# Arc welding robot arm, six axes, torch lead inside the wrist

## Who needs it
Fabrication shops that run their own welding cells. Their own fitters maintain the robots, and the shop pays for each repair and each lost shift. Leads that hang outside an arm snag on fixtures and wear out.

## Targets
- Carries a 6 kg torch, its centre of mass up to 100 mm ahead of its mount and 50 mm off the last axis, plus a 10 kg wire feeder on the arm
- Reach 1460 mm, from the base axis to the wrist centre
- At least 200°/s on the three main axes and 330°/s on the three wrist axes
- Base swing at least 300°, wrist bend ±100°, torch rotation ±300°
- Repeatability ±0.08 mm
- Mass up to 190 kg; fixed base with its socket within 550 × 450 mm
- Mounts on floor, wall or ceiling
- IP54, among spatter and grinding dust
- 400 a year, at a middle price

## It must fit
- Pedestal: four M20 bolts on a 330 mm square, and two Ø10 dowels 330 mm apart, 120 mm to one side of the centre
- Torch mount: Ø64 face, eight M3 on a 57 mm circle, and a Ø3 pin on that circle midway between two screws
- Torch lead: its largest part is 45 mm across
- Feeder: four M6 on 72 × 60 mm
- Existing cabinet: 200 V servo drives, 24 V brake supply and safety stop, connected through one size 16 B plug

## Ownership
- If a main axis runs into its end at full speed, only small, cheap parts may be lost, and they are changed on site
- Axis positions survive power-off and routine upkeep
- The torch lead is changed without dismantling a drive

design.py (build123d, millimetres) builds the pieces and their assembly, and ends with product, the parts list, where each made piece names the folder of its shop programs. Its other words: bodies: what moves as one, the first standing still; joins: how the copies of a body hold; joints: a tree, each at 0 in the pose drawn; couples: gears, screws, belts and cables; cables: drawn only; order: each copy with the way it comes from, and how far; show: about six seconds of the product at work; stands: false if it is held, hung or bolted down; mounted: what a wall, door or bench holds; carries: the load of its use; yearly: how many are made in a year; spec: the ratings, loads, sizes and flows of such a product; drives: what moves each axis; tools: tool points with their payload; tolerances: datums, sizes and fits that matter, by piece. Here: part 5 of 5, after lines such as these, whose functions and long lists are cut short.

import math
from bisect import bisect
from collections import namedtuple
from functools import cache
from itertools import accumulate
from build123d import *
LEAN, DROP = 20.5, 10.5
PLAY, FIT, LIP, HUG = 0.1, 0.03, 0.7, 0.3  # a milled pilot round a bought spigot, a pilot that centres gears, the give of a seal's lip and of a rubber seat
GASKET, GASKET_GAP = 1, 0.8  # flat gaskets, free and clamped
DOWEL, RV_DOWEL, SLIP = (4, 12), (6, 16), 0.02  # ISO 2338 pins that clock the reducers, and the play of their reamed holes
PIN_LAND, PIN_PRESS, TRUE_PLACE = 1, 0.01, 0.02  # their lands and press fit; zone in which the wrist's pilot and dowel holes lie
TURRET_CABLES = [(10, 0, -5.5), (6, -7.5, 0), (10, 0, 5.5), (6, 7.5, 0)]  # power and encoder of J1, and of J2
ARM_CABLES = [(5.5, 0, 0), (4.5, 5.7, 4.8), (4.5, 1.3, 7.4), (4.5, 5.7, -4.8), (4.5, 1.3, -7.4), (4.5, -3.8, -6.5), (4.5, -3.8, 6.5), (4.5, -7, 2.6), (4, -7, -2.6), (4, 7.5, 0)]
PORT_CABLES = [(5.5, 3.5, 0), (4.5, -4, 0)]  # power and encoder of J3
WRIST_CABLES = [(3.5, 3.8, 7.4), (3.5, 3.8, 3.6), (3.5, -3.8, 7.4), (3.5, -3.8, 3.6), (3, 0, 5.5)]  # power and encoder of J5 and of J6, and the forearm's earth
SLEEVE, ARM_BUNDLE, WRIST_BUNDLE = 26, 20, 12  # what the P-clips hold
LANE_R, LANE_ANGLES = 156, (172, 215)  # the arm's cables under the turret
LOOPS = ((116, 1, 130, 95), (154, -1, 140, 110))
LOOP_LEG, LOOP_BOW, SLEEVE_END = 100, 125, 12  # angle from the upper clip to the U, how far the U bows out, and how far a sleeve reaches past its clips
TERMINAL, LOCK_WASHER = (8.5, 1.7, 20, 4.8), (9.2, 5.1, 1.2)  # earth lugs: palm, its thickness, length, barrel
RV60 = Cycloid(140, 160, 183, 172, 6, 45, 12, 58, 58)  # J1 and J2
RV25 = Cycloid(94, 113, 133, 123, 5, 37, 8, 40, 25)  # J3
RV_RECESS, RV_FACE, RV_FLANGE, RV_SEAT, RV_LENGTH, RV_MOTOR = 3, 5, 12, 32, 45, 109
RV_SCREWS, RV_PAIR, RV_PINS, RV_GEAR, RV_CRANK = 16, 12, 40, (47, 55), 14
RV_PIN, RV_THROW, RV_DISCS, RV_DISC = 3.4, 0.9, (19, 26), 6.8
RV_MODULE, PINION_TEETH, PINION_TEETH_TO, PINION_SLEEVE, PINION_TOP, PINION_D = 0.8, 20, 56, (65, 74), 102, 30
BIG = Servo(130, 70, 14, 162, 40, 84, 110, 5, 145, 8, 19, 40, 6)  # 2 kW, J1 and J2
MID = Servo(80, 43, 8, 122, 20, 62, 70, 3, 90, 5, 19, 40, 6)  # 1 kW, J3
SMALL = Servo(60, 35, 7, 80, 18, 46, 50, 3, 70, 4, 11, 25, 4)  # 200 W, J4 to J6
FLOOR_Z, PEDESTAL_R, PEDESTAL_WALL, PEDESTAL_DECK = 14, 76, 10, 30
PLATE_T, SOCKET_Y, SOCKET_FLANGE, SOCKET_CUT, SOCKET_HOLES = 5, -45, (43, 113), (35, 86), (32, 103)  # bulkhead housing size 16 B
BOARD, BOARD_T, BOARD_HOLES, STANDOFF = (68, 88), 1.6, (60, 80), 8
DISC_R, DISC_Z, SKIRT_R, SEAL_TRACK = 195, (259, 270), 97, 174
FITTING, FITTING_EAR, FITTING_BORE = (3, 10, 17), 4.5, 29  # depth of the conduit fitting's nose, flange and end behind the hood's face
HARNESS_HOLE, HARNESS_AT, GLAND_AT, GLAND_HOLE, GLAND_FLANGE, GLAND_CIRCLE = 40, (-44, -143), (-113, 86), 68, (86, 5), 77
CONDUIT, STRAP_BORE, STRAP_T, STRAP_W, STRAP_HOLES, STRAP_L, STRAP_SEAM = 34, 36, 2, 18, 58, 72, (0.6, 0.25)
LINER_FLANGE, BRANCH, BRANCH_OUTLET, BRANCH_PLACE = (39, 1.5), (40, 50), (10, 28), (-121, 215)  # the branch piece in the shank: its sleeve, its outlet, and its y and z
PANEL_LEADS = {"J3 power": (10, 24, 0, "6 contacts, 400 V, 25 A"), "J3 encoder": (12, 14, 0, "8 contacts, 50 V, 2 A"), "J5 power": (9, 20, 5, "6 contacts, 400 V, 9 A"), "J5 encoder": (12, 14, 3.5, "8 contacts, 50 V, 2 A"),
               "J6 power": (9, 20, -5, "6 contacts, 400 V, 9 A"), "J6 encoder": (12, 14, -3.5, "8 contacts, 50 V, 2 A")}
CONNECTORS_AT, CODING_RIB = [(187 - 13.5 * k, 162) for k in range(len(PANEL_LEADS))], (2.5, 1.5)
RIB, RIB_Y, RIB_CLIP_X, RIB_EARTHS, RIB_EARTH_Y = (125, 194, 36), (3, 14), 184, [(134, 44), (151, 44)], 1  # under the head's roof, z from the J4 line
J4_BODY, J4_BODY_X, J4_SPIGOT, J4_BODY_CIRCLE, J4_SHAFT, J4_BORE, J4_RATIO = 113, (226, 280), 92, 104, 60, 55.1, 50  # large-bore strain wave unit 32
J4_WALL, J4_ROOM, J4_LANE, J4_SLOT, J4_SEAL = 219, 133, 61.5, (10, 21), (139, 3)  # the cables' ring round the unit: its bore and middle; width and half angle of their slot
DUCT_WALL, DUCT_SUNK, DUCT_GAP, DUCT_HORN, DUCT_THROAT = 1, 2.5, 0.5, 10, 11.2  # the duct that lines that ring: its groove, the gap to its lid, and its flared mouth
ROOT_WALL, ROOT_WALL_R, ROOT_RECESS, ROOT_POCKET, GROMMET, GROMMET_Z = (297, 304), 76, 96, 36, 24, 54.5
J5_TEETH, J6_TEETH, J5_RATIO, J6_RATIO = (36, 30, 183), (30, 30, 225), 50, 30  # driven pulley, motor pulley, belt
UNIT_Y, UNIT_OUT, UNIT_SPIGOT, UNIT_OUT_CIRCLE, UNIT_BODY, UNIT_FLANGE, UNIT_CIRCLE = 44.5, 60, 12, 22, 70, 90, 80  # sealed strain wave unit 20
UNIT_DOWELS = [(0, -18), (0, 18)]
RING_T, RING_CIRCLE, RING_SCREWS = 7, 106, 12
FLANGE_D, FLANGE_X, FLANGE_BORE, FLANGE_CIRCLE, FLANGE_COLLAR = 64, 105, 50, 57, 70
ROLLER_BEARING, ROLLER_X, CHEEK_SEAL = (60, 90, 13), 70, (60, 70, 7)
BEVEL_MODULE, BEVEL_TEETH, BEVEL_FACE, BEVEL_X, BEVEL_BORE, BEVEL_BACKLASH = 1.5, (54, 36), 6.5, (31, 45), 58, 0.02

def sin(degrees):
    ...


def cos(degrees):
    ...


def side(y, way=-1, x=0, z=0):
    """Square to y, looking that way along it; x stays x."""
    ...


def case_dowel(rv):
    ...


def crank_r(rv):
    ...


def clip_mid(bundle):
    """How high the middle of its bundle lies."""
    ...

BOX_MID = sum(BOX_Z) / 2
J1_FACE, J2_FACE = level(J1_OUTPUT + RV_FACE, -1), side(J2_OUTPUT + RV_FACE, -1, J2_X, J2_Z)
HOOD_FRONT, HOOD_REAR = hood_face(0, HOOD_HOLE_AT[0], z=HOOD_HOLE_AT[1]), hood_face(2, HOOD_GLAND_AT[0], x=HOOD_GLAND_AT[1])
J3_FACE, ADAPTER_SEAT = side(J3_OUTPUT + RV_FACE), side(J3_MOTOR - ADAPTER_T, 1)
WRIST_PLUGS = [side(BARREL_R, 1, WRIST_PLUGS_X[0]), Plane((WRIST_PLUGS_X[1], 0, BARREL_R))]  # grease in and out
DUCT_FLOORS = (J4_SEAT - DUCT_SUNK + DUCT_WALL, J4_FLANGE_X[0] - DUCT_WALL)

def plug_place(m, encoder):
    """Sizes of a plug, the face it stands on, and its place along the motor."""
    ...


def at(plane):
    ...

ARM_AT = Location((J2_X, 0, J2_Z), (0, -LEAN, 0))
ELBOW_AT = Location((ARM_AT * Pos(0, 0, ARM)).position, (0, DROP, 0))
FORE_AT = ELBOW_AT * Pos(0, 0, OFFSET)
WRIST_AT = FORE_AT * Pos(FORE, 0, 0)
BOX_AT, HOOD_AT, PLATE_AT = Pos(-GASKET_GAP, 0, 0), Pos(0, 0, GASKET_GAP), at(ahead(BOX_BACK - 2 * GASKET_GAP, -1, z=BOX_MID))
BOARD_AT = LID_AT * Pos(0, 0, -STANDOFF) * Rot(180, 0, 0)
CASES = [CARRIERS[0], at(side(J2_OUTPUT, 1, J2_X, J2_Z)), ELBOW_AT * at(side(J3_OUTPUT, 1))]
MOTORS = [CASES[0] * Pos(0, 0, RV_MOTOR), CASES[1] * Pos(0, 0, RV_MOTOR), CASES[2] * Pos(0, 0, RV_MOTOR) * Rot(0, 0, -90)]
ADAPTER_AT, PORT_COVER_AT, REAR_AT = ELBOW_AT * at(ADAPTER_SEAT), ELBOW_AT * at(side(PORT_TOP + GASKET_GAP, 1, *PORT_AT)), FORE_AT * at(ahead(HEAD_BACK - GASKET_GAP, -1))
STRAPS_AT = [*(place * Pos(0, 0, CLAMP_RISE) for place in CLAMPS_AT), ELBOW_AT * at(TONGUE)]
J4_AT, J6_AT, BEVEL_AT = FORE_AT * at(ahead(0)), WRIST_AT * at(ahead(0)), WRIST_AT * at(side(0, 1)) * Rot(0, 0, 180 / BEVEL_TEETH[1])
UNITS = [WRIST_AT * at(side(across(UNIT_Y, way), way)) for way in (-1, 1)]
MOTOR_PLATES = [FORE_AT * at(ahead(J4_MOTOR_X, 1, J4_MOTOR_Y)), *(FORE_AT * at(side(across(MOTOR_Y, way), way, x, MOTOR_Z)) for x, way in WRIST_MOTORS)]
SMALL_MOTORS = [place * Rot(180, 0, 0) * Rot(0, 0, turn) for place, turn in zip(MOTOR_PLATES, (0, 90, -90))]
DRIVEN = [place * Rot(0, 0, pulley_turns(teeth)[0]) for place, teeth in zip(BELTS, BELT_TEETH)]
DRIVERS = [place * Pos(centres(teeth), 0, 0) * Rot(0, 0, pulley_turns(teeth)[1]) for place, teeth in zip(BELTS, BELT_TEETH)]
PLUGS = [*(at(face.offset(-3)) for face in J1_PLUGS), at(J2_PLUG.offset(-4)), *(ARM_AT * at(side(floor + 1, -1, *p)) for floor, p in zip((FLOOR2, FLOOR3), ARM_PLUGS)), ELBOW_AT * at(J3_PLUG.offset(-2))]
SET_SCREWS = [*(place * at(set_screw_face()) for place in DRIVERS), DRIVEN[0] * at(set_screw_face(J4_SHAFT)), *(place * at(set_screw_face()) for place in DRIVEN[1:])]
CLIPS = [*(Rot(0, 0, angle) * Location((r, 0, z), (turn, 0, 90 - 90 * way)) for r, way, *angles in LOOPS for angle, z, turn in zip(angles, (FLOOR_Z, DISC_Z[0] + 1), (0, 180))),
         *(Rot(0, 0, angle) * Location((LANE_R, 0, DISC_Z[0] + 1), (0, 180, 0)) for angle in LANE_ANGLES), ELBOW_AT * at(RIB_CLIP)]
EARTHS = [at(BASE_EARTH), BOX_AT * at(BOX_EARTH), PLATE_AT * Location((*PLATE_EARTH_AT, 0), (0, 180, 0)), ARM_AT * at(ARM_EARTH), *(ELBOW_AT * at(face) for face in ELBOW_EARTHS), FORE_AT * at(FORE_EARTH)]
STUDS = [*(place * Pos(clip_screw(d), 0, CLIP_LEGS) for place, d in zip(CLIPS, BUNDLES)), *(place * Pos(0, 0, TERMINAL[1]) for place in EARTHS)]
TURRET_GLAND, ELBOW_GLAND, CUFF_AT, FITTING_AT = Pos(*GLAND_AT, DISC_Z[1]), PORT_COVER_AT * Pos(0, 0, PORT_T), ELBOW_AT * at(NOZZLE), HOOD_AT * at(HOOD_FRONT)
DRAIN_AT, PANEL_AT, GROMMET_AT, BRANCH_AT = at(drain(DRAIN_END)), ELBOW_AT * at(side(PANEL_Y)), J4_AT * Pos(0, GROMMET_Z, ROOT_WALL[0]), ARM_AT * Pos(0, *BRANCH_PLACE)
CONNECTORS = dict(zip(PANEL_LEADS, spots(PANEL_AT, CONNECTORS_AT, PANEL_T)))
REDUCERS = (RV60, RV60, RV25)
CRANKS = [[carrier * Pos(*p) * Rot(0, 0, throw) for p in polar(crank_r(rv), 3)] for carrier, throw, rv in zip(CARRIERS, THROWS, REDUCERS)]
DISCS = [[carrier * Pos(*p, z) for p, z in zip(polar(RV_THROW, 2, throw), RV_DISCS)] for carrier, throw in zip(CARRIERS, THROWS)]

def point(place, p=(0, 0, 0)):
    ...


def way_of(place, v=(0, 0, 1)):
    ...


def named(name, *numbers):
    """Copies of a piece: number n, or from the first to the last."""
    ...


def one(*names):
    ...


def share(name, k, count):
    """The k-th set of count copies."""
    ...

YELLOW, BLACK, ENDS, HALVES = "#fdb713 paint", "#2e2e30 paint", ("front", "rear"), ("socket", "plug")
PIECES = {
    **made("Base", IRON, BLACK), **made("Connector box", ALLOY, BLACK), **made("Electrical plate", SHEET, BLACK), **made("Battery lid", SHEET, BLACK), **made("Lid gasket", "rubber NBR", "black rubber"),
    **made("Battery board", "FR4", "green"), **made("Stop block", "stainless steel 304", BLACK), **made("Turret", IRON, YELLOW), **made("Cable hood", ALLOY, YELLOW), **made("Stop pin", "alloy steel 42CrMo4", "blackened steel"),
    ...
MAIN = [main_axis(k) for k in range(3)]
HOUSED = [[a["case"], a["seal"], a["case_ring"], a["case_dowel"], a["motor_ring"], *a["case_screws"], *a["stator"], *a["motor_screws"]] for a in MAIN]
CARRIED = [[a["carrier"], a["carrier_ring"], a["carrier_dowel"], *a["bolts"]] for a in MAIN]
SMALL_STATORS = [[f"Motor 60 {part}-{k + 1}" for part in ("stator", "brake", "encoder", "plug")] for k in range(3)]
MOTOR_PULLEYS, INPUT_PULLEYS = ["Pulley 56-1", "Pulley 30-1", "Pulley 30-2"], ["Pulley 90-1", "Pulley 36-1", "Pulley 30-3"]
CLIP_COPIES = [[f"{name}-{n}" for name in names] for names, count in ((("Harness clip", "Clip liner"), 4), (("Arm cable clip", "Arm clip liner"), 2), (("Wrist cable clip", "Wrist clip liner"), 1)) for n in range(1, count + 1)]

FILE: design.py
CLIPPED = [[*copies, f"Lock washer-{k + 1}", f"Clip screw-{k + 1}"] for k, copies in enumerate(CLIP_COPIES)]
EARTHED = [[f"Earth lug-{k + 1}", f"Lock washer-{len(CLIPS) + k + 1}", f"Earth screw-{k + 1}"] for k in range(len(EARTHS))]
PANEL_PAIRS = [[f"{lead} {half}-1" for half in HALVES] for lead in PANEL_LEADS]
BODIES = {
    "base": ["Base-1", *CARRIED[0]],
    "turret": [*one("Turret", "Hood gasket", "Cable hood", "Conduit fitting", "Blank gland", "Motor cable gland", "Stop pin", "Stop washer", "Stop pin screw"), *named("Hood screw", 1, 4), *named("Fitting screw", 1, 2), *named("Gland screw", 1, 4),
               *named("Grease plug", 1, 3), *CLIPPED[1], *CLIPPED[3], *CLIPPED[4], *CLIPPED[5], *HOUSED[0], *HOUSED[1]],
    "upper arm": [*one("Upper arm", "J2 stop buffer", "Conduit branch"), *named("J2 buffer screw", 1, 2), *named("J3 stop buffer", 1, 2), *named("J3 buffer screw", 1, 2), *named("Clamp bracket", 1, 2), *named("Bracket screw", 1, 4), *named("Conduit strap", 1, 2), *named("Conduit liner", 1, 2), *named("Strap screw", 1, 4), *named("Saddle", 1, 2), *named("Saddle screw", 1, 4),
                  *named("Grease plug", 4, 5), *EARTHED[3], *CARRIED[1], *CARRIED[2]],
    "elbow": [*one("Elbow housing", "J3 motor plate", "J3 plate O-ring", "Port gasket", "Port cover", "J3 cable gland", "Elbow gasket", "Elbow cover", "Conduit cuff", "Rear gasket", "Rear cover", "Guide bush", "J4 reducer housing", "J4 seal", "J4 duct", "J4 belt", "J4 motor plate", "Connector plate"),
              "Grease plug-6", "Conduit strap-3", "J4 diamond pin-1", *named("Cuff screw", 1, 2), *named("J3 plate screw", 1, 4), *named("Connector plate screw", 1, 2), *sum(PANEL_PAIRS, []), *CLIPPED[6], *EARTHED[4], *EARTHED[5],
              *named("Port screw", 1, 3), *named("Elbow cover screw", 1, 8), *named("Rear cover screw", 1, 6), *named("J4 housing screw", 1, 8), *named("J4 plate screw", 1, 2), *named("Motor 60 screw", 1, 4), *SMALL_STATORS[0], *HOUSED[2]],
    "forearm": [*one("Forearm", "J4 reducer output", "J4 flange", "J4 duct lid", "Wrist grommet", "Guide tube", "Tube O-ring", "J5 belt", "J6 belt", "J5 reducer housing", "J6 reducer housing", "J5 cover", "J6 cover"), *named("J4 output screw", 1, 12), *named("J4 flange screw", 1, 9), *named("Dowel", 5, 6),
                *named("Wrist motor plate", 1, 2), *named("Wrist plate screw", 1, 8), *named("Motor 60 screw", 5, 12), *named("Wrist reducer screw", 1, 16), *named("Wrist reducer O-ring", 1, 2), *named("Forearm gasket", 1, 2), *named("Forearm cover screw", 1, 20),
                *EARTHED[6], *SMALL_STATORS[1], *SMALL_STATORS[2]],
    "wrist": [*one("Wrist housing", "J5 reducer output", "Sealing cap", "Cheek seal", "Cheek bearing outer", "Roller bearing outer", "Rear seal", "Front seal", "Retaining ring", "Ring O-ring"), *named("Dowel", 1, 2), *named("Wrist plug", 1, 2), *named("J5 output screw", 1, 6), *named("Ring screw", 1, RING_SCREWS)],
    "flange": one("Flange", "Roller bearing inner", "Bevel spacer", "Flange key", "Bevel wheel", "Flange nut"),
    "J6 bevel": [*one("Bevel pinion", "Cheek bearing inner", "Pinion shim", "J6 reducer output"), *named("Bevel pinion screw", 1, 6), *named("Dowel", 3, 4)],
    **{f"J{k + 1} rotor": a["rotor"] for k, a in enumerate(MAIN)},
    **{f"J{k + 1} {part} {n + 1}": [copy] for k, a in enumerate(MAIN) for part in ("crank", "disc") for n, copy in enumerate(a[f"{part}s"])},
    **{f"J{k + 4} input": [f"J{k + 4} wave generator-1", INPUT_PULLEYS[k], f"Set screw-{k + 4}"] for k in range(3)},
    **{f"J{k + 4} rotor": [f"Motor 60 rotor-{k + 1}", MOTOR_PULLEYS[k], f"Set screw-{k + 1}"] for k in range(3)},
}


def hinge(name, on, moves, place, span=None, pose=0):
    return {"name": name, "type": "hinge", "on": on, "moves": moves, "at": point(place), "axis": way_of(place), **({"range": [v - pose for v in span]} if span else {})}


# J2 counts from upright and J3 from the stretched arm, both forward. The ranges are the controller's; hard stops stand 0.5 to 3 degrees past those of J1 to J4.
# On a wall, J1 works within 60 degrees of hanging.
JOINTS = [
    hinge("J1", "base", "turret", CASES[0] * Pos(0, 0, RV_SEAT), (-170, 170)),
    hinge("J2", "turret", "upper arm", CASES[1] * Pos(0, 0, RV_SEAT), (-85, 150), -LEAN),
    hinge("J3", "upper arm", "elbow", CASES[2] * Pos(0, 0, RV_SEAT), (-60, 170), 90 + LEAN + DROP),
    hinge("J4", "elbow", "forearm", J4_AT * Pos(0, 0, J4_BODY_X[1]), (-155, 155)),
    hinge("J5", "forearm", "wrist", WRIST_AT * at(side(0, 1)), (-120, 120)),
    hinge("J6", "wrist", "flange", J6_AT * Pos(0, 0, ROLLER_X), (-360, 360)),
    hinge("J6 bevel", "wrist", "J6 bevel", UNITS[1]),
    *[hinge(f"J{k + 1} crank {n + 1}", on, f"J{k + 1} crank {n + 1}", place * Pos(0, 0, RV_SEAT)) for k, on in enumerate(("base", "upper arm", "upper arm")) for n, place in enumerate(CRANKS[k])],
    *[hinge(f"J{k + 1} disc {n + 1}", f"J{k + 1} crank 1", f"J{k + 1} disc {n + 1}", place * Pos(crank_r(rv), 0, RV_DISC / 2)) for k, rv in enumerate(REDUCERS) for n, place in enumerate(DISCS[k])],
    *[hinge(f"J{k + 1} rotor", on, f"J{k + 1} rotor", MOTORS[k]) for k, on in enumerate(("turret", "turret", "elbow"))],
    *[hinge(f"J{k + 4} {part}", on, f"J{k + 4} {part}", places[k]) for k, on in enumerate(("elbow", "forearm", "forearm")) for part, places in (("input", DRIVEN), ("rotor", DRIVERS))],
]
SENSE = (1, -1, 1)  # the case turns on J1 and J3, the carrier on J2
COUPLES = [
    *[{"follows": f"J{k + 1} disc {n + 1}", "drive": f"J{k + 1}", "ratio": -SENSE[k] * RV_PINS, "between": [disc, a["case" if SENSE[k] > 0 else "carrier"]], "unit": True} for k, a in enumerate(MAIN) for n, disc in enumerate(a["discs"])],
    *[{"follows": f"J{k + 1} crank {n + 1}", "drive": f"J{k + 1} disc 1", "ratio": -1, "between": [crank, a["discs"][0]], "unit": True} for k, a in enumerate(MAIN) for n, crank in enumerate(a["cranks"])],
    *[{"follows": f"J{k + 1} rotor", "drive": f"J{k + 1} crank 1", "ratio": -(REDUCERS[k].crank_teeth / PINION_TEETH + 1 / RV_PINS), "between": [a["rotor"][1], a["cranks"][0]]} for k, a in enumerate(MAIN)],
    {"follows": "J4 input", "drive": "J4", "ratio": -J4_RATIO, "between": one("J4 wave generator", "J4 reducer output"), "unit": True},
    {"follows": "J5 input", "drive": "J5", "ratio": J5_RATIO, "between": one("J5 wave generator", "J5 reducer output"), "unit": True},
    {"follows": "J6 bevel", "drive": "J6", "ratio": -BEVEL_TEETH[0] / BEVEL_TEETH[1], "between": one("Bevel pinion", "Bevel wheel")},
    {"follows": "J6 input", "drive": "J6 bevel", "ratio": -J6_RATIO, "between": one("J6 wave generator", "J6 reducer output"), "unit": True},
    *[{"follows": f"J{k + 4} rotor", "drive": f"J{k + 4} input", "between": [MOTOR_PULLEYS[k], INPUT_PULLEYS[k]], "belt": f"J{k + 4} belt-1"} for k in range(3)],
]
# N m rated and peak, and degrees a second. Each torque is the lesser of the reducer's rating and motor x ratio x efficiency (0.8 cycloidal, 0.7 strain wave).
RATINGS = ((599, 1500, 225), (599, 1500, 225), (205, 610, 315), (36, 96, 370), (25, 56, 440), (19, 38, 625))
DRIVE_PARTS = [[a["stator"][0], a["rotor"][0]] for a in MAIN] + [[SMALL_STATORS[k][0], f"Motor 60 rotor-{k + 1}"] for k in range(3)]
DRIVES = [{"joint": f"J{k + 1}", "by": DRIVE_PARTS[k], "rated": rated, "peak": peak, "speed": speed, "brake": True, **({"with": "J5"} if k == 5 else {})} for k, (rated, peak, speed) in enumerate(RATINGS)]


def put(copies, place=Location(), travel=60, way=1):
    """From along the place's z."""
    return {"put": [copies] if isinstance(copies, str) else copies, "from": way_of(place, (0, 0, way)), "travel": travel}


def group(name, first, *steps):
    return {"group": name, "steps": [{"put": [first] if isinstance(first, str) else first}, *steps]}


def fit_case(k):
    """The reducer, with its O-rings and dowels, goes into its housing."""
    a, place = MAIN[k], CASES[k]
    return [group(f"J{k + 1} reducer", [a["case"], a["carrier"], a["seal"], *a["cranks"], *a["discs"]], put(a["case_ring"], place, 30), put(a["carrier_ring"], place, 10, -1), put(a["case_dowel"], place, 30), put(a["carrier_dowel"], place, 15, -1)),
            put(f"@J{k + 1} reducer", place, 70, -1), put(a["case_screws"], place, 45, -1)]


def fit_motor(k):
    a, place = MAIN[k], MOTORS[k]
    return [group(f"J{k + 1} motor", [*a["stator"], a["rotor"][0]], put(a["rotor"][1], place, 45, -1), put(a["rotor"][2], place, 45, -1), put(a["motor_ring"], place, 80, -1)), put(f"@J{k + 1} motor", place, 230), put(a["motor_screws"], place, 230)]


def fit_pulley(copy, k, place, travel):
    return put(copy, place, travel), put(f"Set screw-{k + 1}", SET_SCREWS[k], 12)


def belt_motor(k, plate_copy):
    place = MOTOR_PLATES[k]
    return group(f"J{k + 4} motor", [*SMALL_STATORS[k], f"Motor 60 rotor-{k + 1}"], put(plate_copy, place, 35), put(share("Motor 60 screw", k, 4), place, 110, -1), *fit_pulley(MOTOR_PULLEYS[k], k, place, 30))


def fit_stud(k):
    """A harness clip or an earth lug, under its lock washer and screw."""
    *held, washer_copy, screw_copy = (CLIPPED + EARTHED)[k]
    return [put(copies, STUDS[k], 15) for copies in (held, washer_copy, screw_copy)]


def fit_earth(k):
    return fit_stud(len(CLIPS) + k)


def wrist_unit(k, face):
    """The reducer of J5 or J6 with its O-ring, dowels and pulley."""
    return group(f"J{k + 4} reducer", one(f"J{k + 4} reducer housing", f"J{k + 4} reducer output", f"J{k + 4} wave generator"), put(f"Wrist reducer O-ring-{k}", face, 15, -1), put(share("Dowel", k - 1, 2), face, 15, -1), *fit_pulley(INPUT_PULLEYS[k], k + 3, face, 30))


def lay_belt(axis):
    """The endless belt is laid over its pulleys while the motor is slid toward the reducer; "wound" is the nearest word."""
    return {"put": [f"{axis} belt-1"], "in_place": "wound"}


NEAR, FAR, TOP = at(side(0)), at(side(0, 1)), Location()
# The J4 unit's housing is laid on flange sealant
ORDER = [
    {"put": ["Base-1"]}, put("Dust ring-1"), put(named("Stop dowel", 1, 2), PLATE_AT), put("Stop block-1", PLATE_AT), put(named("Stop screw", 1, 2), PLATE_AT), *fit_stud(0), *fit_stud(2), *fit_earth(0),
    put("Drain bush-1", DRAIN_AT, 20), put("Drain pipe-1", DRAIN_AT, 135), put("Drain plug-1", DRAIN_AT, 15),
    group("turret", "Turret-1",
          group("hood", "Cable hood-1", {"put": ["Conduit fitting-1"], "path": [way_of(FITTING_AT, (0, 0, -3)), way_of(FITTING_AT, (0, -60, 0))]}, put(named("Fitting screw", 1, 2), FITTING_AT, 20), put("Blank gland-1", at(HOOD_REAR), 20)),
          put("Hood gasket-1", travel=20), put("@hood"), put(named("Hood screw", 1, 4), way=-1), put("Motor cable gland-1", travel=20), put(named("Gland screw", 1, 4), travel=45),
          *[put(f"Grease plug-{k + 1}", PLUGS[k], 20) for k in range(3)], *fit_stud(1), *fit_stud(3), *fit_stud(4), *fit_stud(5),
          put("Stop pin-1", way=-1), put("Stop washer-1", travel=20), put("Stop pin screw-1", travel=25), *fit_case(0), *fit_case(1)),
    put("@turret", travel=120), put(MAIN[0]["bolts"], travel=300), *fit_motor(0),
    group("upper arm", "Upper arm-1", put("J2 stop buffer-1", FAR, 40), put(named("J2 buffer screw", 1, 2), FAR, 40), put(named("J3 stop buffer", 1, 2), FAR, 40), put(named("J3 buffer screw", 1, 2), FAR, 40), *fit_earth(3),
          {"put": ["Conduit branch-1"], "path": [way_of(ARM_AT, (0, 0, -105)), way_of(ARM_AT, (0, -70, 0))]},
          put(named("Grease plug", 4, 5), NEAR, 90), put(named("Clamp bracket", 1, 2), NEAR, 90), put(named("Bracket screw", 1, 4), NEAR, 90), put(named("Saddle", 1, 2), NEAR, 30), put(named("Saddle screw", 1, 4), NEAR, 30)),
    put("@upper arm", NEAR, 150), put(MAIN[1]["bolts"], FAR, 160), *fit_motor(1),
    group("elbow", "Elbow housing-1", put("Grease plug-6", PLUGS[5], 20), *fit_case(2)),
    put("@elbow", FAR, 150), put(MAIN[2]["bolts"], FAR, 150), group("J3 plate", "J3 motor plate-1", put("J3 plate O-ring-1", NEAR, 10)), put("@J3 plate", FAR), put(named("J3 plate screw", 1, 4), FAR), *fit_motor(2),
    group("forearm", "Forearm-1",
          group("wrist", "Wrist housing-1", put("Rear seal-1", J6_AT, 90), *[put(f"Wrist plug-{k + 1}", WRIST_AT * at(face), 15) for k, face in enumerate(WRIST_PLUGS)],
                group("flange", "Flange-1", put(one("Roller bearing outer", "Roller bearing inner"), J6_AT, 80, -1), put("Bevel spacer-1", J6_AT, 70, -1), put("Flange key-1", FORE_AT, 15), put("Bevel wheel-1", J6_AT, 40, -1), put("Flange nut-1", J6_AT, 25, -1)),
                put("@flange", J6_AT, 90), group("ring", "Retaining ring-1", put("Front seal-1", J6_AT, 20, -1), put("Ring O-ring-1", J6_AT, 10, -1)), put("@ring", J6_AT, 30), put(named("Ring screw", 1, RING_SCREWS), J6_AT, 25)),
          put("@wrist", J6_AT, 140),
          wrist_unit(1, NEAR), put("@J5 reducer", NEAR, 40), put(share("Wrist reducer screw", 0, 8), NEAR, 30), put(named("J5 output screw", 1, 6), FAR, 140), put("Sealing cap-1", FAR), put("Cheek seal-1", FAR, 40),
          group("J6 unit", "Bevel pinion-1", put(one("Cheek bearing outer", "Cheek bearing inner"), FAR, 15), put("Pinion shim-1", FAR, 10), wrist_unit(2, FAR), put("@J6 reducer", FAR, 20), put(named("Bevel pinion screw", 1, 6), NEAR, 35)),
          put("@J6 unit", FAR), put(share("Wrist reducer screw", 1, 8), FAR, 30), *fit_earth(6), put("Wrist grommet-1", J4_AT, 40, -1),
          *[step for k, face in ((1, NEAR), (2, FAR)) for step in (
              belt_motor(k, f"Wrist motor plate-{k}"), put(f"@J{k + 4} motor", face, 140), lay_belt(f"J{k + 4}"), put(share("Wrist plate screw", k - 1, 4), face, 40),
              put(f"Forearm gasket-{k}", face, 30), put(f"J{k + 4} cover-1", face, 30), put(share("Forearm cover screw", k - 1, 10), face, 30))],
          group("J4 unit", one("J4 reducer housing", "J4 reducer output", "J4 wave generator"), put("Dowel-5", J4_AT, 15), put("J4 flange-1", J4_AT, 20), put(named("J4 output screw", 1, 12), J4_AT, 20), put("Dowel-6", J4_AT, 15),
                put("J4 diamond pin-1", REAR_AT, 15), *fit_pulley(INPUT_PULLEYS[0], 3, REAR_AT, 20)),
          put("Tube O-ring-1", J4_AT, 40, -1), put("@J4 unit", J4_AT, 40, -1), put(named("J4 flange screw", 1, 9), J4_AT, 90, -1), put("J4 duct lid-1", J4_AT, 100, -1)),
    put("J4 duct-1", J4_AT, 70), put("J4 seal-1", J4_AT, 15), put("@forearm", J4_AT, 120), put(named("J4 housing screw", 1, 8), REAR_AT, 170), *fit_stud(6), *fit_earth(4), *fit_earth(5),
    group("connector plate", "Connector plate-1", *[put(copies, NEAR, 20) for copies in PANEL_PAIRS]), put("@connector plate", NEAR), put(named("Connector plate screw", 1, 2), NEAR),
    put(named("J4 plate screw", 1, 2), REAR_AT, 170), belt_motor(0, "J4 motor plate-1"), put("@J4 motor", NEAR, 100), lay_belt("J4"), put("Guide tube-1", REAR_AT, 240),
    group("rear cover", "Rear cover-1", put("Guide bush-1", REAR_AT, 20), put("Rear gasket-1", REAR_AT, 15, -1)), put("@rear cover", REAR_AT, 30), put(named("Rear cover screw", 1, 6), REAR_AT, 25),
    put("Port gasket-1", FAR, 20), put("Port cover-1", FAR, 20), put(named("Port screw", 1, 3), FAR, 20), put("J3 cable gland-1", FAR, 20),
    put("Elbow gasket-1", NEAR, 20), group("elbow cover", "Elbow cover-1", put("Conduit cuff-1", CUFF_AT, 35)), put("@elbow cover", NEAR), put(named("Elbow cover screw", 1, 8), NEAR, 70),
    put(named("Conduit liner", 1, 2), NEAR), put(named("Conduit strap", 1, 3), NEAR), put(named("Strap screw", 1, 4), NEAR), put(named("Cuff screw", 1, 2), NEAR),
    group("box", "Connector box-1", put("Vent plug-1", travel=20), *fit_earth(1)), put("Box gasket-1", PLATE_AT), put("@box", PLATE_AT), put("Box gasket-2", PLATE_AT),
    group("plate", "Electrical plate-1", *fit_earth(2), put("Socket gasket-1", PLATE_AT, 20), put("Bulkhead socket-1", PLATE_AT, 40), put(named("Bonded seal M4", 1, 4), PLATE_AT, 40), put(named("Socket screw", 1, 4), PLATE_AT, 40)),
    put("@plate", PLATE_AT), put(named("Bonded seal M6", 1, 6), PLATE_AT, 20), put(named("Box screw", 1, 6), PLATE_AT, 100),
    group("battery", "Battery lid-1", put(named("Standoff", 1, 4), BOARD_AT, 20), put(named("Bonded seal M3", 1, 4), PLATE_AT, 20), put(named("Standoff screw", 1, 4), PLATE_AT, 20), put("Battery board-1", BOARD_AT, 20), put(named("Board screw", 1, 4), BOARD_AT, 20)),
    put("Lid gasket-1", PLATE_AT, 20), put("@battery", PLATE_AT), put(named("Bonded seal M4", 5, 8), PLATE_AT, 20), put(named("Lid screw", 1, 4), PLATE_AT, 20),
]


def on(body, place, *points):
    return [(body, Vector(point(place, p))) for p in points]


def abreast(route, place, spot):
    """The route of one cable of a bundle, which passes the clip, gland or cuff at place through that spot."""
    if not any(spot):
        return route
    start = min(range(len(route)), key=lambda k: (route[k][1] - place.position).length)
    out = list(route)
    for run in (range(start, len(route)), range(start, -1, -1)):
        beside = Vector(way_of(place, spot))
        for k in run:
            along = (route[min(k + 1, len(route) - 1)][1] - route[max(k - 1, 0)][1]).normalized()
            beside = (beside - along * beside.dot(along)).normalized() * beside.length
            out[k] = (route[k][0], route[k][1] + beside)
    return out


def cable(d, finish, route):
    points = [p for _, p in route]
    legs = [(q - p).normalized() for p, q in zip(points, points[1:])]
    ways = [(a + b).normalized() for a, b in zip(legs[:1] + legs, legs + legs[-1:])]
    return {"d": d, "finish": finish, "through": [[body, [round(v, 1) for v in p], [round(v, 3) for v in way]] for (body, p), way in zip(route, ways)]}


def round_pedestal(body, *stations, r):
    return on(body, TOP, *[(r * cos(a), r * sin(a), z) for a, z in stations])


def in_sleeve(r, floor_clip, disc_clip):
    """A run on the floor, the U, and a run back under the turret."""
    start, end = disc_clip - LOOP_LEG, math.degrees(SLEEVE_END / r)
    low, high = ([clip + end, *(clip + (start - clip) * k / 6 for k in range(6))] for clip in (floor_clip, disc_clip))
    u = [(start - math.degrees(LOOP_BOW * sin(a) / r), (LOW + HIGH - (HIGH - LOW) * cos(a)) / 2) for a in range(0, 181, 20)]
    return round_pedestal("base", *[(a, LOW) for a in low], *u[:5], r=r) + round_pedestal("turret", *u[5:], *[(a, HIGH) for a in high[::-1]], r=r)


def into_plug(body, motor, m, encoder, way):
    """The last two points of a cable, which enters the plug's side."""
    out, wide, _, face, z = plug_place(m, encoder)
    return on(body, motor, *[(-face - out / 2, way * (wide / 2 + gap), z) for gap in (m.frame / 6, 0)])


SOCKET_BACK = PLATE_AT.position.X - PLATE_T - GASKET_GAP + 22
LOW, HIGH, LANE_Z = FLOOR_Z + clip_mid(SLEEVE), DISC_Z[0] + 1 - clip_mid(SLEEVE), DISC_Z[0] + 1 - clip_mid(ARM_BUNDLE)
# Between its clips the harness lies in two slit corrugated sleeves, 26 outside and 22 inside, side by side. Each rolls round the pedestal in a U, which travels 85 degrees each way as J1 turns 170.
IN_SLEEVES = [in_sleeve(r, *angles) for r, _, *angles in LOOPS]
FROM_SOCKET = [on("base", TOP, (SOCKET_BACK, SOCKET_Y, BOX_MID + 15), (-222, SOCKET_Y + 1, BOX_MID + 14), (-175, -30, 102), (-135, 2, 74), (-110, 41, 44), (-96, 65, LOW + 3)) + IN_SLEEVES[0],
               on("base", TOP, (SOCKET_BACK, SOCKET_Y, BOX_MID - 8), (-222, SOCKET_Y + 2, BOX_MID - 9), (-184, -22, 79), (-157, 20, 52), (-141, 63, LOW + 4)) + IN_SLEEVES[1]]
TO_GLAND = on("turret", TOP, (-44, 108, 237), (-63, 101, 220), (-85, 94, 215), (-105, 88, 228)) + on("turret", TURRET_GLAND, *[(0, 0, z) for z in (-20, -8, 14, 35, 42)])
TO_HOOD = (round_pedestal("turret", (128, 242), r=157) + round_pedestal("turret", (143, 238), r=160) + round_pedestal("turret", *[(a + b, LANE_Z) for a in LANE_ANGLES for b in (-4, 4)], (236, LANE_Z - 4), r=LANE_R)
           + on("turret", TOP, *[(HARNESS_AT[0] + x, HARNESS_AT[1] + y, z) for x, y, z in ((-17, 3, 247), (0, 0, 265), (13, -3, 283))]))
# The conduit is a soft polyurethane hose on a wire helix, 34 outside and 29 inside, made for moving bends of 35 radius. It is held at both ends and in both of the upper arm's straps, and slides nowhere.
# Its free spans, 270 over J2 and 167 over J3, bow out from the arm and pass clear of its rims. They bend to 53 at J2 = -85 and to 42 at J3 = 170, which is 7.5 diameters for the cables inside.
LOWER_CONDUIT = (on("turret", FITTING_AT, (0, 0, 2 - FITTING[2]), (0, 0, 2)) + on("turret", TOP, (32, -155, 306), (72, -171, 317)) + on("upper arm", ARM_AT, (-84, -177, -60), (-44, -168, -43), (-16, -150, -14), (-2, -136, 27))
                 + on("upper arm", STRAPS_AT[0], *[(0, y, STRAP_BORE / 2) for y in (-10, 10)]) + on("upper arm", ARM_AT, (0, -126, 128)) + on("upper arm", BRANCH_AT, (0, 0, -30), (0, 0, -8)))
UPPER_CONDUIT = (on("upper arm", BRANCH_AT, (0, 0, 8), (0, 0, 30)) + on("upper arm", ARM_AT, (0, -121, 370), (0, -120, 490)) + on("upper arm", STRAPS_AT[1], *[(0, y, STRAP_BORE / 2) for y in (10, -10)])
                 + on("upper arm", ARM_AT, (3, -137, 604), (17, -152, 624)) + on("elbow", ELBOW_AT, (23, -165, 38), (45, -163, 56), (61, -152, 75)) + on("elbow", CUFF_AT, (0, 0, 20), (0, 0, 1)))
UP_THE_ARM = TO_HOOD + LOWER_CONDUIT + UPPER_CONDUIT + on("elbow", CUFF_AT, (0, 0, -12), (0, 0, -32))
TO_PORT = (on("elbow", ELBOW_AT, (172, -10, 140), (143, 6, 96), (123, 32, 68)) + on("elbow", ELBOW_GLAND, *[(0, 0, z) for z in (-18, -6, 14, 30, 36)])
           + on("elbow", ELBOW_AT, (98, 130, 70), (55, 144, 70), (0, 150, 66), (-52, 156, 40), (-66, 160, -12)))
WRIST_CLIP = FORE_AT * Pos(RIB_CLIP_X, RIB_Y[0] - clip_mid(WRIST_BUNDLE), J4_LANE)
ROUND_THE_TUBE = on("elbow", FORE_AT, (136, 10, -46), (130, 40, -30), (118, 50, 2), (108, 43, 36), (107, 19, 56), (117, -1, J4_LANE)) + on("elbow", WRIST_CLIP, (-42, 0, 0), (-8, 0, 0), (7, 0, 0))
HORN_X, HORN_Y, LANE_END = (DUCT_FLOORS[0] - DUCT_HORN, DUCT_FLOORS[1] + DUCT_HORN), DUCT_THROAT / 2 + DUCT_HORN, 105  # the centres of the duct's two flares, and the angle at which the U begins
TO_WRIST_MOTOR = {1: on("forearm", FORE_AT, (319, 6, 65), (326, 10, 84), (335, 12, 98), (352, 15, 103), (385, 20, 102)) + into_plug("forearm", SMALL_MOTORS[1], SMALL, True, 1),
                  -1: on("forearm", FORE_AT, (320, -8, 64), (331, -18, 83)) + into_plug("forearm", SMALL_MOTORS[2], SMALL, True, -1)}


def to_turret(k):
    return abreast(FROM_SOCKET[0] + TO_GLAND, TURRET_GLAND, TURRET_CABLES[k][1:])


def to_elbow(k):
    return abreast(FROM_SOCKET[1] + UP_THE_ARM, CUFF_AT, ARM_CABLES[k][1:])


def to_panel(k, lead):
    """The k-th of the arm's cables ends in that plug on the connector plate."""
    reach = CONNECTORS_AT[list(PANEL_LEADS).index(lead)][0] - CONNECTORS_AT[-1][0]
    return cable(ARM_CABLES[k][0], "black rubber", to_elbow(k) + on("elbow", CONNECTORS[lead], (-0.5 * reach, -6, 72), (-0.1 * reach, 0, 48), (0, 0, 25), (0, 0, 15)))


def to_j4_motor(k, beside):
    return cable(ARM_CABLES[k][0], "black rubber", to_elbow(k) + abreast(on("elbow", ELBOW_AT, (116, -135, 155), (111, -114, 173)) + into_plug("elbow", SMALL_MOTORS[0], SMALL, True, 1), SMALL_MOTORS[0], (0, 0, beside)))


def from_panel(lead):
    return on("elbow", CONNECTORS[lead], (0, 0, -14), (0, 0, -24))

def through_j4(k, way):
    """In at one flare of the duct and out at the other. Between them is a U of 7.5 diameters, which rolls 78 degrees each way on legs of 90 as J4 turns 155."""
    _, y, z = WRIST_CABLES[k]
    r, flare = J4_LANE + z - WRIST_CABLES[-1][2], HORN_Y - abs(y)
    lane, u = HORN_X[0] + flare, (HORN_X[1] - HORN_X[0]) / 2 - flare
    half = ([(HORN_X[0] + flare * sin(a), math.degrees(math.asin((HORN_Y - flare * cos(a)) / r))) for a in (0, 30, 60, 90)] + [(lane, a) for a in (22, 40, 65, LANE_END - 12)]
            + [(lane + u * (1 - cos(a)), LANE_END + math.degrees(u * sin(a) / r)) for a in (0, 30, 60, 90)])
    elbow = [(x, way * r * sin(a), r * cos(a)) for x, a in half]
    forearm = [(sum(HORN_X) - x, b, c - (r - GROMMET_Z - z) * max(lane - x, 0) / flare) for x, b, c in elbow[-2::-1]]
    return on("elbow", FORE_AT, (HORN_X[0] - 4, y - 0.4, r), *elbow) + on("forearm", FORE_AT, *forearm, *[(x, y, GROMMET_Z + z) for x in ROOT_WALL])


def wrist_lead(k, lead):
    """From its socket on the connector plate to the plug of its motor."""
    d, y, z = WRIST_CABLES[k]
    way, up = math.copysign(1, y), z - WRIST_CABLES[-1][2]
    return cable(d, POWER, from_panel(lead) + abreast(ROUND_THE_TUBE, WRIST_CLIP, (0, y * 0.85, up * 1.3)) + through_j4(k, way) + abreast(TO_WRIST_MOTOR[way], GROMMET_AT, (0, up, 0)))


def from_lug(body, k):
    """Out of an earth lug's barrel."""
    palm, _, length, barrel = TERMINAL
    return on(body, EARTHS[k], (length - palm / 2 - 1, 0, barrel / 2), (length + 4, 0, barrel / 2 + 1))


def earth_wire(k, y, *points):
    """From a lug in the base to the earth screw at the top of the socket's insert."""
    return cable(4, EARTH, from_lug("base", k) + on("base", TOP, *points, (SOCKET_BACK + 12, SOCKET_Y + y, 137), (SOCKET_BACK, SOCKET_Y + y, 137)))


POWER, EARTH = "orange rubber", "#8db600 rubber"
# Rails, all from the cabinet through the bulkhead socket. The cabinet's two-channel stop circuit cuts the drives and the brake supply; each drive guards its motor against overload.
#   200 V three-phase with earth, one servo drive an axis: J1 and J2 11 A (33 peak, 1.5 mm2), J3 6.5 A (20 peak, 0.75 mm2), J4 to J6 1.5 A (5 peak, 0.34 mm2, and 0.25 across J4); the thin cables have ETFE cores
#   24 V brake outputs, one an axis: J1 and J2 0.9 A, J3 0.5 A, J4 to J6 0.3 A; the pair runs in the motor's power cable, whose plug has six contacts
#   5 V, 0.1 A and a serial pair from each drive to its encoder, in a screened cable of its own; with the battery's pair and the screen it takes seven of its plug's eight contacts
#   3.6 V, 0.1 mA an encoder, from the battery board; its lead joins the six encoder cables at the back of the socket
#   Earth, 2.5 mm2, from the socket to studs of their own on base, box, electrical plate, upper arm and elbow, and 1.5 mm2 on from the elbow to the forearm; the turret is earthed through its two motors' flanges
# The harness is made up and tested on the bench. The plugs of J1 and J2 pass the turret's bare hole, and the split gland closes behind them.
# The arm's cables, and the leads of J3, J5 and J6, are drawn in with their crimped contacts bare; these then click into their housings in the elbow's side box.
CABLES = [
    cable(CONDUIT, "black rubber", LOWER_CONDUIT), cable(CONDUIT, "black rubber", UPPER_CONDUIT), *[cable(SLEEVE, "black rubber", route) for route in IN_SLEEVES],
    cable(10, "black rubber", to_turret(0) + on("turret", TOP, (-102, 77, 362), (-88, 68, 415)) + into_plug("turret", MOTORS[0], BIG, False, 1)),  # J1 power and brake
    cable(6, "black rubber", to_turret(1) + on("turret", TOP, (-110, 88, 380), (-72, 72, 470)) + into_plug("turret", MOTORS[0], BIG, True, 1)),  # J1 encoder
    cable(10, "black rubber", to_turret(2) + on("turret", TOP, (-90, 107, 346), (-30, 145, 354), (45, 174, 346)) + into_plug("turret", MOTORS[1], BIG, False, 1)),  # J2 power and brake
    cable(6, "black rubber", to_turret(3) + on("turret", TOP, (-86, 99, 356), (-20, 165, 366), (75, 228, 358)) + into_plug("turret", MOTORS[1], BIG, True, 1)),  # J2 encoder
    *[to_panel(k, lead) for k, lead in enumerate(PANEL_LEADS)], to_j4_motor(6, 2.5), to_j4_motor(7, -2.5),
    *[cable(d, "black rubber", from_panel(lead) + abreast(TO_PORT, ELBOW_GLAND, spot) + into_plug("elbow", MOTORS[2], MID, "encoder" in lead, -1)) for lead, (d, *spot) in zip(PANEL_LEADS, PORT_CABLES)],  # leads of J3
    *[wrist_lead(k, lead) for k, lead in enumerate(list(PANEL_LEADS)[len(PORT_CABLES):])],
    cable(4, EARTH, to_elbow(-2) + on("elbow", FORE_AT, (110, -135, -52), (102, -104, -44), (101, -60, -41), (104, -40, -22), (104, -36, 6), (102, -27, 33), (102, -11, 43)) + from_lug("elbow", 4)[::-1]),
    cable(4, EARTH, abreast(FROM_SOCKET[1] + TO_HOOD + LOWER_CONDUIT[:-1], BRANCH_AT, ARM_CABLES[-1][1:]) + on("upper arm", BRANCH_AT, (7.5, 0, -13), (11, 0, -4), (20, 0, 0), (BRANCH_OUTLET[1], 0, 0), (40, 2, -5), (45, 7, -20))
          + on("upper arm", ARM_AT, (42, -104, 150), (37, -96, 115)) + from_lug("upper arm", 3)[::-1]),
    cable(WRIST_CABLES[-1][0], EARTH, from_lug("elbow", 5) + on("elbow", WRIST_CLIP, (7, 0, 0)) + through_j4(-1, 1) + on("forearm", FORE_AT, (314, -2, 56), (322, -14, 52), (327, -28, 54), (338, -34, 60), (352, -39, 68), (357, -49, 78)) + from_lug("forearm", 6)[::-1]),
    cable(4, "red rubber", on("base", BOARD_AT, (0, 34, BOARD_T + 6), (0, 34, 28)) + on("base", TOP, (-222, 10, 72), (-224, SOCKET_Y + 14, 76), (-236, SOCKET_Y + 2, 78), (SOCKET_BACK, SOCKET_Y, 78))),  # battery
    earth_wire(0, -5, (-214, -52, 139)), earth_wire(1, 5, (-220, 38, 112), (-218, -12, 135)), earth_wire(2, 0, (-246, -8, 166), (-226, -14, 158), (-220, -34, 145)),
]


def h7(face, spot, depth, d, **more):
    return {"at": point(at(face), (*spot, -depth)), "d": d, "size": "H7", **more}


def case_fits(face, rv):
    """The pilot and the pin's hole for a cycloidal case."""
    return [h7(face, spot, RV_SEAT - RV_FACE + RV_DOWEL[1] / 4, d) for spot, d in (((0, 0), rv.body + FIT), (case_dowel(rv)[0], RV_DOWEL[0] + SLIP))]


def drawing(seat, fits):
    """The datums are the seat and the first two fits."""
    return {"general": "ISO 2768-mK", "datums": [seat, *(fit["at"] for fit in fits[:2])], "features": fits}


TOLERANCES = {
    "Turret": drawing(point(at(J1_FACE), (-RV60.circle / 2, 0, RV_FACE - RV_SEAT)), case_fits(J1_FACE, RV60) + case_fits(J2_FACE, RV60)),
    "Elbow housing": drawing(point(at(J3_FACE), (-RV25.circle / 2, 0, RV_FACE - RV_SEAT)), case_fits(J3_FACE, RV25)),
    "Wrist housing": drawing(point(at(side(-UNIT_Y)), (UNIT_OUT / 3, 0, 0)),
                             [h7(side(-UNIT_Y), spot, 2, d, position=TRUE_PLACE) for spot, d in (((0, 0), UNIT_SPIGOT + FIT), *((p, DOWEL[0] + SLIP) for p in UNIT_DOWELS))]),
}

product = {
    "name": "Six-axis hollow-wrist arc welding robot, 6 kg, 1460 mm", "yearly": 400, "pieces": PIECES, "bodies": BODIES,
    "joins": [["Guide bush-1", "Rear cover-1", "snap"], *[[socket, "Connector plate-1", "snap"] for socket, _ in PANEL_PAIRS],
              ["Cheek bearing outer-1", "Wrist housing-1", "glue"],  # a retaining compound that can be undone; it sets where the shim has put the pinion
              ["Conduit cuff-1", "Elbow cover-1", "press"], ["Wrist grommet-1", "Forearm-1", "press"], ["Drain bush-1", "Base-1", "press"], *[[pin, "Base-1", "press"] for pin in named("Stop dowel", 1, 2)], ["J4 duct-1", "Elbow housing-1", "press"], ["J4 duct lid-1", "Forearm-1", "press"],
              *[[a["case_dowel"], a["case"], "press"] for a in MAIN], ["J4 diamond pin-1", "J4 reducer housing-1", "press"],
              ["Rear seal-1", "Wrist housing-1", "press"], ["Cheek seal-1", "Wrist housing-1", "press"], ["Front seal-1", "Retaining ring-1", "press"], ["Sealing cap-1", "Wrist housing-1", "press"], ["J4 seal-1", "Elbow housing-1", "press"],
              ["Dust ring-1", "Base-1", "press"]],  # stretched onto its seat
    "joints": JOINTS, "couples": COUPLES, "drives": DRIVES, "order": ORDER, "cables": CABLES, "tolerances": TOLERANCES,
    "tools": [{"on": "Flange-1", "at": point(J6_AT, (0, 0, FLANGE_X)), "payload_kg": 6}],
    "carries": [{"on": ["Flange-1"], "newtons": 60}, {"on": ["Elbow housing-1"], "newtons": 100}],  # torch and wire feeder
    "stands": False, "mounted": ["Base-1"],
    "show": [{"move": {"J1": -50, "J2": 45, "J3": -12, "J4": 35, "J5": 48, "J6": -120}, "seconds": 1.6}, {"move": {"J1": 0, "J2": 36, "J3": 2, "J4": 0, "J5": 42, "J6": 0}, "seconds": 1.1, "steady": True},
             {"move": {"J1": 50, "J2": 45, "J3": -12, "J4": -35, "J5": 48, "J6": 120}, "seconds": 1.1, "steady": True}, {"move": {"J1": 20, "J2": 10, "J3": -50, "J4": -100, "J5": -75, "J6": 300}, "seconds": 1.2},
             {"move": {"J1": 0, "J2": 0, "J3": 0, "J4": 0, "J5": 0, "J6": 0}, "seconds": 1.4}],
    "spec": {"grams": 165000, "volts": 200, "ip": 54},  # the wrist alone is sealed better than the body; the one number is the body's
}
